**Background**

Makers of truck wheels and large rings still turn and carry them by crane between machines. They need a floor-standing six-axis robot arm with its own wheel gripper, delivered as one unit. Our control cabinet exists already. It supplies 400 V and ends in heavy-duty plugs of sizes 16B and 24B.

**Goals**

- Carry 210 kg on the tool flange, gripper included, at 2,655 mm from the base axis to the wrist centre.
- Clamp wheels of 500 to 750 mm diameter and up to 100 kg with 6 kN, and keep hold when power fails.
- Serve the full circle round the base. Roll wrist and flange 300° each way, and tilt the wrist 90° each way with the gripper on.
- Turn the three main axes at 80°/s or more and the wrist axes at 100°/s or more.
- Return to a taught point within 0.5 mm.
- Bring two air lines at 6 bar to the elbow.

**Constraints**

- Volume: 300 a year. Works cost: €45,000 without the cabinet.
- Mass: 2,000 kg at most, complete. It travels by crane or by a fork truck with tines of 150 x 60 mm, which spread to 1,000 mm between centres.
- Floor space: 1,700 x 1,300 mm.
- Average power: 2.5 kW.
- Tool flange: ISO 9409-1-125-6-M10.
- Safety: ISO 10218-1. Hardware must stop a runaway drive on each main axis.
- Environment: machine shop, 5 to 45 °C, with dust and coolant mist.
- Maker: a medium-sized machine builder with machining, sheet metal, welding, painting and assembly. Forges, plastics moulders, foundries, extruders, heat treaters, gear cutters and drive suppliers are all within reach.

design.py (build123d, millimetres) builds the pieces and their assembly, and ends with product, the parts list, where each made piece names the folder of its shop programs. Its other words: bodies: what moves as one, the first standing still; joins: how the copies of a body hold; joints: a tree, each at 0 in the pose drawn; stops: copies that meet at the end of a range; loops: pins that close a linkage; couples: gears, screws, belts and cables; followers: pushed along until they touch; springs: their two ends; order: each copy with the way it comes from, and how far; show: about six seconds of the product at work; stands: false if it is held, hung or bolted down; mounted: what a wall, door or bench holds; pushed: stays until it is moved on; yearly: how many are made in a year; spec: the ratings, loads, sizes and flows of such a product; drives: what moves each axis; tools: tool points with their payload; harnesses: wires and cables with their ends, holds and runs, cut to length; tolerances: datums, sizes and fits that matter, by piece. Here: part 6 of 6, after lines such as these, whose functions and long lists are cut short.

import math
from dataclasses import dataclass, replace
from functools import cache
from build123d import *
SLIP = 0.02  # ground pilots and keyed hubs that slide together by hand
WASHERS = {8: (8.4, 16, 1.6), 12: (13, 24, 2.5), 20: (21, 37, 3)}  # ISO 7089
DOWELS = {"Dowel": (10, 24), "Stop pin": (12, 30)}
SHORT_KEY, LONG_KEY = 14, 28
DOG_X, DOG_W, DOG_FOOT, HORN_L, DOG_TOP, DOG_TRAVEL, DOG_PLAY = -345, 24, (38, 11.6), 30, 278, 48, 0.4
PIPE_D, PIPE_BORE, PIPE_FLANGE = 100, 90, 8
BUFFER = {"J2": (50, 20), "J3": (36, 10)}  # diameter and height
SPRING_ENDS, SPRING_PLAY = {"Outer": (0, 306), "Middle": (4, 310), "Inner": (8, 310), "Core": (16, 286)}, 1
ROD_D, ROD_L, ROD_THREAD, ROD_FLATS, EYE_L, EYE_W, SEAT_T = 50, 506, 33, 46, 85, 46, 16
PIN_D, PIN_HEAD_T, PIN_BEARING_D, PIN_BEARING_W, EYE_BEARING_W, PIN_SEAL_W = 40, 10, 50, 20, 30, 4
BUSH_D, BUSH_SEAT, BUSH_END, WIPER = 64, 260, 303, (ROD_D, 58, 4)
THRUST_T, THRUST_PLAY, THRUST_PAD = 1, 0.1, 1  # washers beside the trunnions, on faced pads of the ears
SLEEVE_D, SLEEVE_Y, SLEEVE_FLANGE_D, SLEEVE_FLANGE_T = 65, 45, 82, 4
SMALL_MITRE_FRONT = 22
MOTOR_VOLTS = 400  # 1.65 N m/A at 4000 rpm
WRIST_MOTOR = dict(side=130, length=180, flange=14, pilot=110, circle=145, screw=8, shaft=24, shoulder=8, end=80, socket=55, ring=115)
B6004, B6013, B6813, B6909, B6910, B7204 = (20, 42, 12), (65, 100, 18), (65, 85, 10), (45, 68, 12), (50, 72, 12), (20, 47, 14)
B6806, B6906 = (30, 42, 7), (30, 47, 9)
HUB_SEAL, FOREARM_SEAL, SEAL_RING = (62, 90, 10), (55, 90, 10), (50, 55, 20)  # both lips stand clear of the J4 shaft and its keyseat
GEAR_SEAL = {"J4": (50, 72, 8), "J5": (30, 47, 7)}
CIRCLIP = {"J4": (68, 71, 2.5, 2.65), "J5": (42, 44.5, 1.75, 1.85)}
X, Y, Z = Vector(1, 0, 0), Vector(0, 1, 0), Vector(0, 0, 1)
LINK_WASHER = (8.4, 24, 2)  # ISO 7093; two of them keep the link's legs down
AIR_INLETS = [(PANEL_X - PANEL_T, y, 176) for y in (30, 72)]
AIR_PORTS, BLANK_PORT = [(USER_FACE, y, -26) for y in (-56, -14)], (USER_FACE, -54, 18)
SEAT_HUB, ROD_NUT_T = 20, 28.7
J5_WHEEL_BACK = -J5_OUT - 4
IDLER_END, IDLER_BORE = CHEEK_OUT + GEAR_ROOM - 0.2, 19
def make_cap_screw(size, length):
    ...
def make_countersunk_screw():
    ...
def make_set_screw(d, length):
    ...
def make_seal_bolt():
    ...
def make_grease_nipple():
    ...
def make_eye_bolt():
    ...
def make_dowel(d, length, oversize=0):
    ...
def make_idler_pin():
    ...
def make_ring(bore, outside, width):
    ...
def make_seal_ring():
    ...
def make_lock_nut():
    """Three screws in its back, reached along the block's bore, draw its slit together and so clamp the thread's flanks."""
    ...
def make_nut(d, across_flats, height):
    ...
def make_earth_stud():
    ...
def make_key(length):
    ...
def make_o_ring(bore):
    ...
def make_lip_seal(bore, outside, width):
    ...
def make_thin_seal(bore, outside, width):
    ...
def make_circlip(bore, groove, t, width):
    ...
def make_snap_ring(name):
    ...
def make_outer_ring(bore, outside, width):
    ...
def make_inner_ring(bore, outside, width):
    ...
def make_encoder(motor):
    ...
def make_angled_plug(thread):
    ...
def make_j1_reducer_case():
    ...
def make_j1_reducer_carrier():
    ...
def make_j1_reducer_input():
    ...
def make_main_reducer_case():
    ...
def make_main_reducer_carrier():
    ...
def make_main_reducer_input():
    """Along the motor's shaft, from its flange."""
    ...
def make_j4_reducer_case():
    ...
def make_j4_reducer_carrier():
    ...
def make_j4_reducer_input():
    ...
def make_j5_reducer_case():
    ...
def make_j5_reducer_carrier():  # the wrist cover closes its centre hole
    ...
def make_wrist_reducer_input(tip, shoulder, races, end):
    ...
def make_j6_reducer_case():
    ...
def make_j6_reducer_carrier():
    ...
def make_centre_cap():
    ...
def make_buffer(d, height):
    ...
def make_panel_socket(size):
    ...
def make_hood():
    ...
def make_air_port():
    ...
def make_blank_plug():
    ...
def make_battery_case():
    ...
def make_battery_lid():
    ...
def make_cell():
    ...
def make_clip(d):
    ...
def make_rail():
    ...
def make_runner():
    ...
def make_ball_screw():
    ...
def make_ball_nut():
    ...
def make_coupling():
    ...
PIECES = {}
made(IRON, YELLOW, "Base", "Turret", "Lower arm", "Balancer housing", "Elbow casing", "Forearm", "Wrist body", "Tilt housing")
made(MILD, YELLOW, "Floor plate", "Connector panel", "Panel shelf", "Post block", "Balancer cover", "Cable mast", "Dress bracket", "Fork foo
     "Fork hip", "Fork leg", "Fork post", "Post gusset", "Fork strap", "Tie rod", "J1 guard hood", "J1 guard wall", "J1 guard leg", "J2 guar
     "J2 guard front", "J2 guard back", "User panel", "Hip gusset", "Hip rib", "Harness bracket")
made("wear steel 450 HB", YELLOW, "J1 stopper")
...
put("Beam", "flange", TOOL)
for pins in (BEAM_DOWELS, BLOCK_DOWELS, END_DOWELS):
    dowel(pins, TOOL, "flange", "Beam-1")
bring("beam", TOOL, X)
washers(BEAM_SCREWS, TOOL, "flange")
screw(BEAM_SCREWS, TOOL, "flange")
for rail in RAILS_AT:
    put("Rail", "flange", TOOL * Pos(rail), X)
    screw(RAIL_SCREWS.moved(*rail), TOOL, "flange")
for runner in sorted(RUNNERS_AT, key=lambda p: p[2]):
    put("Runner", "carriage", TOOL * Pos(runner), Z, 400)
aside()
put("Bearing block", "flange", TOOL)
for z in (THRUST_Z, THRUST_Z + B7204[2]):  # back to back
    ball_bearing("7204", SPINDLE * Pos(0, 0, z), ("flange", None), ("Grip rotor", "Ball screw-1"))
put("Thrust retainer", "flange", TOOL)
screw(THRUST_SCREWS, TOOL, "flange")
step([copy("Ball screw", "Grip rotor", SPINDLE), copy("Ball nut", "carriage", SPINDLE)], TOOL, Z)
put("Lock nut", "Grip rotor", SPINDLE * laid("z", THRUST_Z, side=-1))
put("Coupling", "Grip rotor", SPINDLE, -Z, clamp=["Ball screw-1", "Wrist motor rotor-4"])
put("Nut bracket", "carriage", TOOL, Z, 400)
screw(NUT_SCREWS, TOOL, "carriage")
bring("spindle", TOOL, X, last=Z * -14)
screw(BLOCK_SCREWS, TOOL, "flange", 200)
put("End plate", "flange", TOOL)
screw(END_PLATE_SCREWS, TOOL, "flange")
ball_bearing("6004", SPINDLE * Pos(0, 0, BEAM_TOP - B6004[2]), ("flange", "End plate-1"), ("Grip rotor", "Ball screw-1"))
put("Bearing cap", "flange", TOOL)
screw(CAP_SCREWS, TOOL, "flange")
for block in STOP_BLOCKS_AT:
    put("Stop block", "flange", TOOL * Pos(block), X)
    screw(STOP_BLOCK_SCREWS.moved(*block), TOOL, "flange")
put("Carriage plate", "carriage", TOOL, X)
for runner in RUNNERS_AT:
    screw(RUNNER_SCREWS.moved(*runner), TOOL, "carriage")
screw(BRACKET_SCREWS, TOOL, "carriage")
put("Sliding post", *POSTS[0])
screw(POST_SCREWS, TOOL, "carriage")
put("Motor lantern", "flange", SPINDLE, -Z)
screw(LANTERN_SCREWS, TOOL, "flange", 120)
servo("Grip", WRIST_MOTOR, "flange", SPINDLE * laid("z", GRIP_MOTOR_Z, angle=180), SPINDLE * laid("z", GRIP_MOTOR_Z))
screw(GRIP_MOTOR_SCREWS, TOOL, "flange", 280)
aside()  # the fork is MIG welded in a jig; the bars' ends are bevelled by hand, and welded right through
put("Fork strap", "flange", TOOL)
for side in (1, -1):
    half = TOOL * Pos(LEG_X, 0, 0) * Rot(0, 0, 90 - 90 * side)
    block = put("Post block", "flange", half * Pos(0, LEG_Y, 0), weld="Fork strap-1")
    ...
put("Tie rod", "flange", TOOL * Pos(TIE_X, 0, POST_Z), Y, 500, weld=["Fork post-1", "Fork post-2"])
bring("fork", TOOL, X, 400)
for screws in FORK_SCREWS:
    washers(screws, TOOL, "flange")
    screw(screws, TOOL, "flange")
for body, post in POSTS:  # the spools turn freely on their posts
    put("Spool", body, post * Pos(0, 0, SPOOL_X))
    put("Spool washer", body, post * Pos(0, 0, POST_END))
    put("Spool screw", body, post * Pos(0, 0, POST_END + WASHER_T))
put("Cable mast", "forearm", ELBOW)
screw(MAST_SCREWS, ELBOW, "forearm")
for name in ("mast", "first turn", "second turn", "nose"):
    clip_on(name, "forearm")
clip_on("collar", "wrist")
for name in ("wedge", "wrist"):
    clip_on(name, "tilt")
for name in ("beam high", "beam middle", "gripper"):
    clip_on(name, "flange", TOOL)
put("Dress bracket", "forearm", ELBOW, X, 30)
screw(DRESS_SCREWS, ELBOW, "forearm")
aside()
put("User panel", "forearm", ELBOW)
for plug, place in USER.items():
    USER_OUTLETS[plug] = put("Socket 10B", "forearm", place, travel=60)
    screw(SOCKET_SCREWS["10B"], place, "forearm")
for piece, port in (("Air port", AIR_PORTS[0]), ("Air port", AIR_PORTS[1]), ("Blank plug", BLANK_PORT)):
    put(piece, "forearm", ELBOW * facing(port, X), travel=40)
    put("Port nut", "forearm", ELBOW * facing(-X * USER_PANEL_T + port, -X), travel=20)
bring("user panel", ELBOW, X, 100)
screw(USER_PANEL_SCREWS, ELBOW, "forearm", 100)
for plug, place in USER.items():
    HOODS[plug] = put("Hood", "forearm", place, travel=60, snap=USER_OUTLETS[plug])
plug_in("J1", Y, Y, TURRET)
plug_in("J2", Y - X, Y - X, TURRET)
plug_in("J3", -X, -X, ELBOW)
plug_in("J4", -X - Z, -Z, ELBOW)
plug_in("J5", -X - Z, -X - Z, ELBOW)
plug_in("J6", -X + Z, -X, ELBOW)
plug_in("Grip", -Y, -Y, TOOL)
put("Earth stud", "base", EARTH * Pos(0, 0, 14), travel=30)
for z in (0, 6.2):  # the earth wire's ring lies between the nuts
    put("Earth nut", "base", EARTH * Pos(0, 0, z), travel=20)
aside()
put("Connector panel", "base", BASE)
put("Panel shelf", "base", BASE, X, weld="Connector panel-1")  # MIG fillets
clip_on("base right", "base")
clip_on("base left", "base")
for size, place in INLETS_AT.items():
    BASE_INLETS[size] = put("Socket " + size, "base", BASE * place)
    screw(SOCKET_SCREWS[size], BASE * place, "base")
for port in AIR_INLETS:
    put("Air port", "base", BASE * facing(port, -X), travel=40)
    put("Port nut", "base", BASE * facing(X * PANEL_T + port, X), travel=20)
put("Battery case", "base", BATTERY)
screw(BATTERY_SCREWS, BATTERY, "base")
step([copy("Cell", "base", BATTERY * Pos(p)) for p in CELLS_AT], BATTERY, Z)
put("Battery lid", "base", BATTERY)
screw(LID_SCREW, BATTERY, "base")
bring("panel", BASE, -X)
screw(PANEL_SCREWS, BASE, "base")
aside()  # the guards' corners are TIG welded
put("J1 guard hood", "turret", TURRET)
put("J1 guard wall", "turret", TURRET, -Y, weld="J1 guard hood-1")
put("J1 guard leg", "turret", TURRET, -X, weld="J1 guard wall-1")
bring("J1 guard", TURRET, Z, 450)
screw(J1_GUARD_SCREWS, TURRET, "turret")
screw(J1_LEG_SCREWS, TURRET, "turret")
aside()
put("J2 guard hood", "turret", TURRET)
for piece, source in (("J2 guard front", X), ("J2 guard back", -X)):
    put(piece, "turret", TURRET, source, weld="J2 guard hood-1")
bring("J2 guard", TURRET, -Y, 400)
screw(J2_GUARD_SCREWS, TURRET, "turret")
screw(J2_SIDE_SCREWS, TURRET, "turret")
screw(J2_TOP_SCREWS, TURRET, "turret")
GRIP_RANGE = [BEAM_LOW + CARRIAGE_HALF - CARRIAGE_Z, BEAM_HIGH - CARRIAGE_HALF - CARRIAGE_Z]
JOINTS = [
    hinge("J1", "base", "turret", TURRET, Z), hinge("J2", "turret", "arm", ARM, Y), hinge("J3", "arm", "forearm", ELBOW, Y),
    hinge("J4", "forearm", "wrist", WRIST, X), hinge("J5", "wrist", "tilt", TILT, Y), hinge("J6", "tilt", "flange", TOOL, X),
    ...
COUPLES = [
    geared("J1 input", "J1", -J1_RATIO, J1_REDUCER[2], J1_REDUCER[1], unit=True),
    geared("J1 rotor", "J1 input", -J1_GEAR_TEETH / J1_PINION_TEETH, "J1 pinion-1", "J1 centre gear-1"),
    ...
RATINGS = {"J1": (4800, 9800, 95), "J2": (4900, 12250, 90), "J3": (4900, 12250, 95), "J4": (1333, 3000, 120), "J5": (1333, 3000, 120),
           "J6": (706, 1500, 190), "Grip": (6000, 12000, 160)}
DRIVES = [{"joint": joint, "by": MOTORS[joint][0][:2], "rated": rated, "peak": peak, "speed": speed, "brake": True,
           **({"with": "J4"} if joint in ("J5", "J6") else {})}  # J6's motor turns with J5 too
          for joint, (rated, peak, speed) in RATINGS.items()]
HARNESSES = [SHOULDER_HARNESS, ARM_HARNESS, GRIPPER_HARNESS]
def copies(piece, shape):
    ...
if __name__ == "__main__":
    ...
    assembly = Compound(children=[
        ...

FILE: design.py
        *copies("Wrist motor encoder", make_encoder(WRIST_MOTOR)),  # Wrist motor encoder
        *copies("Gripper encoder", make_encoder(WRIST_MOTOR)),  # Gripper encoder
        *copies("J1 reducer case", make_j1_reducer_case()),  # J1 reducer case
        *copies("J1 reducer carrier", make_j1_reducer_carrier()),  # J1 reducer carrier
        *copies("J1 reducer input", make_j1_reducer_input()),  # J1 reducer input
        *copies("Main reducer case", make_main_reducer_case()),  # Main reducer case
        *copies("Main reducer carrier", make_main_reducer_carrier()),  # Main reducer carrier
        *copies("Main reducer input", make_main_reducer_input()),  # Main reducer input
        *copies("J4 reducer case", make_j4_reducer_case()),  # J4 reducer case
        *copies("J4 reducer carrier", make_j4_reducer_carrier()),  # J4 reducer carrier
        *copies("J4 reducer input", make_j4_reducer_input()),  # J4 reducer input
        *copies("J5 reducer case", make_j5_reducer_case()),  # J5 reducer case
        *copies("J5 reducer carrier", make_j5_reducer_carrier()),  # J5 reducer carrier
        *copies("J5 reducer input", make_wrist_reducer_input(40, J5_WHEEL_BACK, (100, 148), 160)),  # J5 reducer input
        *copies("J6 reducer case", make_j6_reducer_case()),  # J6 reducer case
        *copies("J6 reducer carrier", make_j6_reducer_carrier()),  # J6 reducer carrier
        *copies("J6 reducer input", make_wrist_reducer_input(SMALL_MITRE_FRONT, SLEEVE_Y, (56, 81), 91)),  # J6 reducer input
        *copies("Bearing 6004 outer ring", make_outer_ring(*B6004)),  # Bearing 6004 outer ring
        *copies("Bearing 6004 inner ring", make_inner_ring(*B6004)),  # Bearing 6004 inner ring
        *copies("Bearing 6013 outer ring", make_outer_ring(*B6013)),  # Bearing 6013 outer ring
        *copies("Bearing 6013 inner ring", make_inner_ring(*B6013)),  # Bearing 6013 inner ring
        *copies("Bearing 6806 outer ring", make_outer_ring(*B6806)),  # Bearing 6806 outer ring
        *copies("Bearing 6806 inner ring", make_inner_ring(*B6806)),  # Bearing 6806 inner ring
        *copies("Bearing 6906 outer ring", make_outer_ring(*B6906)),  # Bearing 6906 outer ring
        *copies("Bearing 6906 inner ring", make_inner_ring(*B6906)),  # Bearing 6906 inner ring
        *copies("Bearing 6813 outer ring", make_outer_ring(*B6813)),  # Bearing 6813 outer ring
        *copies("Bearing 6813 inner ring", make_inner_ring(*B6813)),  # Bearing 6813 inner ring
        *copies("Bearing 6909 outer ring", make_outer_ring(*B6909)),  # Bearing 6909 outer ring
        *copies("Bearing 6909 inner ring", make_inner_ring(*B6909)),  # Bearing 6909 inner ring
        *copies("Bearing 6910 outer ring", make_outer_ring(*B6910)),  # Bearing 6910 outer ring
        *copies("Bearing 6910 inner ring", make_inner_ring(*B6910)),  # Bearing 6910 inner ring
        *copies("Bearing 7204 outer ring", make_outer_ring(*B7204)),  # Bearing 7204 outer ring
        *copies("Bearing 7204 inner ring", make_inner_ring(*B7204)),  # Bearing 7204 inner ring
        *copies("Power plug", make_angled_plug(23)),  # Power plug
        *copies("Encoder plug", make_angled_plug(17)),  # Encoder plug
        *copies("Pin bearing", make_ring(PIN_D, PIN_BEARING_D, PIN_BEARING_W)),  # Pin bearing
        *copies("Idler bearing", make_ring(12.02, IDLER_BORE, 16)),  # Idler bearing
        *copies("Idler pin", make_idler_pin()),  # Idler pin
        *copies("Eye bearing", make_ring(PIN_D, PIN_BEARING_D, EYE_BEARING_W)),  # Eye bearing
        *copies("Pin seal", make_thin_seal(PIN_D - SLIP, PIN_BEARING_D, PIN_SEAL_W)),  # Pin seal
        *copies("Rod wiper", make_thin_seal(*WIPER)),  # Rod wiper
        *copies("Forearm seal", make_lip_seal(*FOREARM_SEAL)),  # Forearm seal
        *copies("Hub seal", make_lip_seal(*HUB_SEAL)),  # Hub seal
        *copies("Seal ring", make_seal_ring()),  # Seal ring
        *copies("Snap ring BR72", make_snap_ring("BR72")),  # Snap ring BR72
        *copies("Snap ring WR50", make_snap_ring("WR50")),  # Snap ring WR50
        *copies("Snap ring BR42", make_snap_ring("BR42")),  # Snap ring BR42
        *copies("Snap ring WR30", make_snap_ring("WR30")),  # Snap ring WR30
        *copies("Snap ring WR20", make_snap_ring("WR20")),  # Snap ring WR20
        *copies("Snap ring WR45", make_snap_ring("WR45")),  # Snap ring WR45
        *copies("Snap ring WR65", make_snap_ring("WR65")),  # Snap ring WR65
        *copies("J4 gear seal", make_lip_seal(*GEAR_SEAL["J4"])),  # J4 gear seal
        *copies("J4 circlip", make_circlip(*CIRCLIP["J4"])),  # J4 circlip
        *copies("J5 gear seal", make_lip_seal(*GEAR_SEAL["J5"])),  # J5 gear seal
        *copies("J5 circlip", make_circlip(*CIRCLIP["J5"])),  # J5 circlip
        *copies("Pipe seal", make_lip_seal(PIPE_D, 120, 12)),  # Pipe seal
        *copies("Centre cap", make_centre_cap()),  # Centre cap
        *copies("Cheek seal", make_lip_seal(*B6813)),  # Cheek seal
        *copies("Short key", make_key(SHORT_KEY)),  # Short key
        *copies("Long key", make_key(LONG_KEY)),  # Long key
        *copies("Shaft washer", make_ring(8.4, 36, 3)),  # Shaft washer
        *copies("Thrust washer", make_ring(PIN_D + 0.1, 60, THRUST_T)),  # Thrust washer
        *copies("Rod nut", make_nut(ROD_THREAD, 50, ROD_NUT_T)),  # Rod nut
        *copies("Port nut", make_nut(20, 27, 6)),  # Port nut
        *copies("Eye bolt", make_eye_bolt()),  # Eye bolt
        *copies("Grease nipple", make_grease_nipple()),  # Grease nipple
        *copies("J2 buffer", make_buffer(*BUFFER["J2"])),  # J2 buffer
        *copies("J3 buffer", make_buffer(*BUFFER["J3"])),  # J3 buffer
        *copies("Socket 10B", make_panel_socket("10B")),  # Socket 10B
        *copies("Socket 16B", make_panel_socket("16B")),  # Socket 16B

        *copies("Socket 24B", make_panel_socket("24B")),  # Socket 24B
        *copies("Hood", make_hood()),  # Hood
        *copies("Air port", make_air_port()),  # Air port
        *copies("Blank plug", make_blank_plug()),  # Blank plug
        *copies("Battery case", make_battery_case()),  # Battery case
        *copies("Battery lid", make_battery_lid()),  # Battery lid
        *copies("Cell", make_cell()),  # Cell
        *copies("Cable clip 11", make_clip(11)),  # Cable clip 11
        *copies("Cable clip 14", make_clip(14)),  # Cable clip 14
        *copies("Cable clip 16", make_clip(16)),  # Cable clip 16
        *copies("Cable clip 28", make_clip(28)),  # Cable clip 28
        *copies("Rail", make_rail()),  # Rail
        *copies("Runner", make_runner()),  # Runner
        *copies("Ball screw", make_ball_screw()),  # Ball screw
        *copies("Ball nut", make_ball_nut()),  # Ball nut
        *copies("Lock nut", make_lock_nut()),  # Lock nut
        *copies("Coupling", make_coupling()),  # Coupling
        *copies("Dowel", make_dowel(*DOWELS["Dowel"])),  # Dowel
        *copies("Stop pin", make_dowel(*DOWELS["Stop pin"], 0.018)),  # Stop pin
        *copies("Link washer", make_ring(*LINK_WASHER)),  # Link washer
        *copies("Seal bolt", make_seal_bolt()),  # Seal bolt
        *copies("Spool screw", make_countersunk_screw()),  # Spool screw
        *copies("Earth stud", make_earth_stud()),  # Earth stud
        *copies("Earth nut", make_nut(6, 10, 5.2)),  # Earth nut
        *copies("Base washer", make_ring(*WASHERS[20])),  # Base washer
        *copies("Eye nut", make_nut(20, 30, 10)),  # Eye nut
        *copies("Set screw", make_set_screw(8, 12)),  # Set screw
        *copies("Washer M8", make_ring(*WASHERS[8])),  # Washer M8
        *copies("Washer M12", make_ring(*WASHERS[12])),  # Washer M12
        *copies("Screw M20x75", make_cap_screw(20, 75)),  # Screw M20x75
        *copies("Screw M20x55", make_cap_screw(20, 55)),  # Screw M20x55
        *copies("O-ring 100x3", make_o_ring(100)),  # O-ring 100x3
        *copies("Screw M6x16", make_cap_screw(6, 16)),  # Screw M6x16
        *copies("O-ring 300x3", make_o_ring(300)),  # O-ring 300x3
        *copies("O-ring 388x3", make_o_ring(388)),  # O-ring 388x3
        *copies("Screw M16x130", make_cap_screw(16, 130)),  # Screw M16x130
        *copies("Screw M8x20", make_cap_screw(8, 20)),  # Screw M8x20
        *copies("Screw M12x25", make_cap_screw(12, 25)),  # Screw M12x25
        *copies("Screw M12x50", make_cap_screw(12, 50)),  # Screw M12x50
        *copies("Screw M6x10", make_cap_screw(6, 10)),  # Screw M6x10
        *copies("O-ring 125x3", make_o_ring(125)),  # O-ring 125x3
        *copies("Screw M12x35", make_cap_screw(12, 35)),  # Screw M12x35
        *copies("O-ring 170x3", make_o_ring(170)),  # O-ring 170x3
        *copies("Screw M12x45", make_cap_screw(12, 45)),  # Screw M12x45
        *copies("Screw M10x10", make_cap_screw(10, 10)),  # Screw M10x10
        *copies("Screw M6x12", make_cap_screw(6, 12)),  # Screw M6x12
        *copies("O-ring 210x3", make_o_ring(210)),  # O-ring 210x3
        *copies("Screw M10x35", make_cap_screw(10, 35)),  # Screw M10x35
        *copies("O-ring 115x3", make_o_ring(115)),  # O-ring 115x3
        *copies("Screw M8x25", make_cap_screw(8, 25)),  # Screw M8x25
        *copies("Screw M10x30", make_cap_screw(10, 30)),  # Screw M10x30
        *copies("Screw M8x35", make_cap_screw(8, 35)),  # Screw M8x35
        *copies("Screw M8x40", make_cap_screw(8, 40)),  # Screw M8x40
        *copies("Screw M8x8", make_cap_screw(8, 8)),  # Screw M8x8
        *copies("O-ring 150x3", make_o_ring(150)),  # O-ring 150x3
        *copies("O-ring 205x3", make_o_ring(205)),  # O-ring 205x3
        *copies("Screw M10x90", make_cap_screw(10, 90)),  # Screw M10x90
        *copies("Screw M8x45", make_cap_screw(8, 45)),  # Screw M8x45
        *copies("Screw M5x30", make_cap_screw(5, 30)),  # Screw M5x30
        *copies("Screw M10x20", make_cap_screw(10, 20)),  # Screw M10x20
        *copies("Screw M5x5", make_cap_screw(5, 5)),  # Screw M5x5
        *copies("Screw M5x16", make_cap_screw(5, 16)),  # Screw M5x16
        *copies("Screw M6x20", make_cap_screw(6, 20)),  # Screw M6x20
        *copies("Screw M10x60", make_cap_screw(10, 60)),  # Screw M10x60
        *copies("Screw M10x25", make_cap_screw(10, 25)),  # Screw M10x25
        *copies("Screw M5x20", make_cap_screw(5, 20)),  # Screw M5x20
        *copies("Screw M8x16", make_cap_screw(8, 16)),  # Screw M8x16
        *copies("Screw M4x10", make_cap_screw(4, 10)),  # Screw M4x10
    ])

product = {
    "name": "Six-axis heavy payload robot arm, 210 kg, with servo gripper",
    "yearly": 300,
    "pieces": PIECES,
    "bodies": BODIES,
    "joins": JOINS,
    "tolerances": {"together": [["Turret", "J1 stopper"]]},  # both pins must bear the blow, so neither has a slot
    "joints": JOINTS,
    "couples": COUPLES,
    "drives": DRIVES,
    "loops": [{"between": ["rod", "arm"], "at": at(EYE, 0, 0, 0), "axis": way(EYE, Y)}],
    "springs": [{"copy": f"{name} spring-1", "from": ["rod", at(ROD, 0, 0, rear)], "to": ["balancer", at(BALANCER, 0, 0, front)]}
                for name, (rear, front) in SPRING_ENDS.items()],
    "followers": [{"joint": "dog", "between": ["Stop dog-1", "J1 stopper-1"], "pushed": True}],
    "stops": [*[{"joint": "Grip", "at": end, "between": ["Carriage plate-1", f"Stop block-{k}"]} for k, end in enumerate(GRIP_RANGE, 1)],
              *[{"joint": "dog", "at": end, "between": ["Stop dog-1", "Stop link-1"]} for end in (-DOG_TRAVEL, DOG_TRAVEL)]],
    "tools": [{"on": "Tool flange-1", "at": at(TOOL, 0, 0, 0), "payload_kg": 210}],  # the gripper's 97 kg are part of these 210
    "harnesses": HARNESSES,
    "order": STEPS[0],
    "show": [
        {"move": {"J1": -35, "J2": 62, "J3": -58, "J4": 30, "J5": 62, "J6": -27, "Grip": 150}, "seconds": 1.5},
        {"move": {"Grip": -100}, "seconds": 1.6},
        {"move": {"J1": 55, "J2": 30, "J3": -75, "J4": 120, "J5": 10, "J6": 60}, "seconds": 1.6},
        {"move": {"J1": 150, "J2": 66, "J3": -62, "J4": 30, "J5": 62, "J6": 150}, "seconds": 1.6},
        {"move": {"Grip": 0}, "seconds": 0.7},
        {"move": {"J1": 0, "J2": 0, "J3": 0, "J4": 0, "J5": 0, "J6": 0}, "seconds": 2}],
    "stands": False,
    "mounted": ["Floor plate-1"],
    "spec": {"grams": 1634000, "volts": MOTOR_VOLTS, "watts": 2500,
             "mates": [["Tool flange-1", "PCD 125"]],
             "flows": [{"of": "air", "bar": 6, "in": at(BASE, inlet), "out": at(ELBOW, outlet), "bore": 5}
                       for inlet, outlet in zip(AIR_INLETS, AIR_PORTS)],
             "loads": [{"on": "Spool-1", "newtons": RATINGS["Grip"][0], "way": way(TOOL, Z)}]},
}
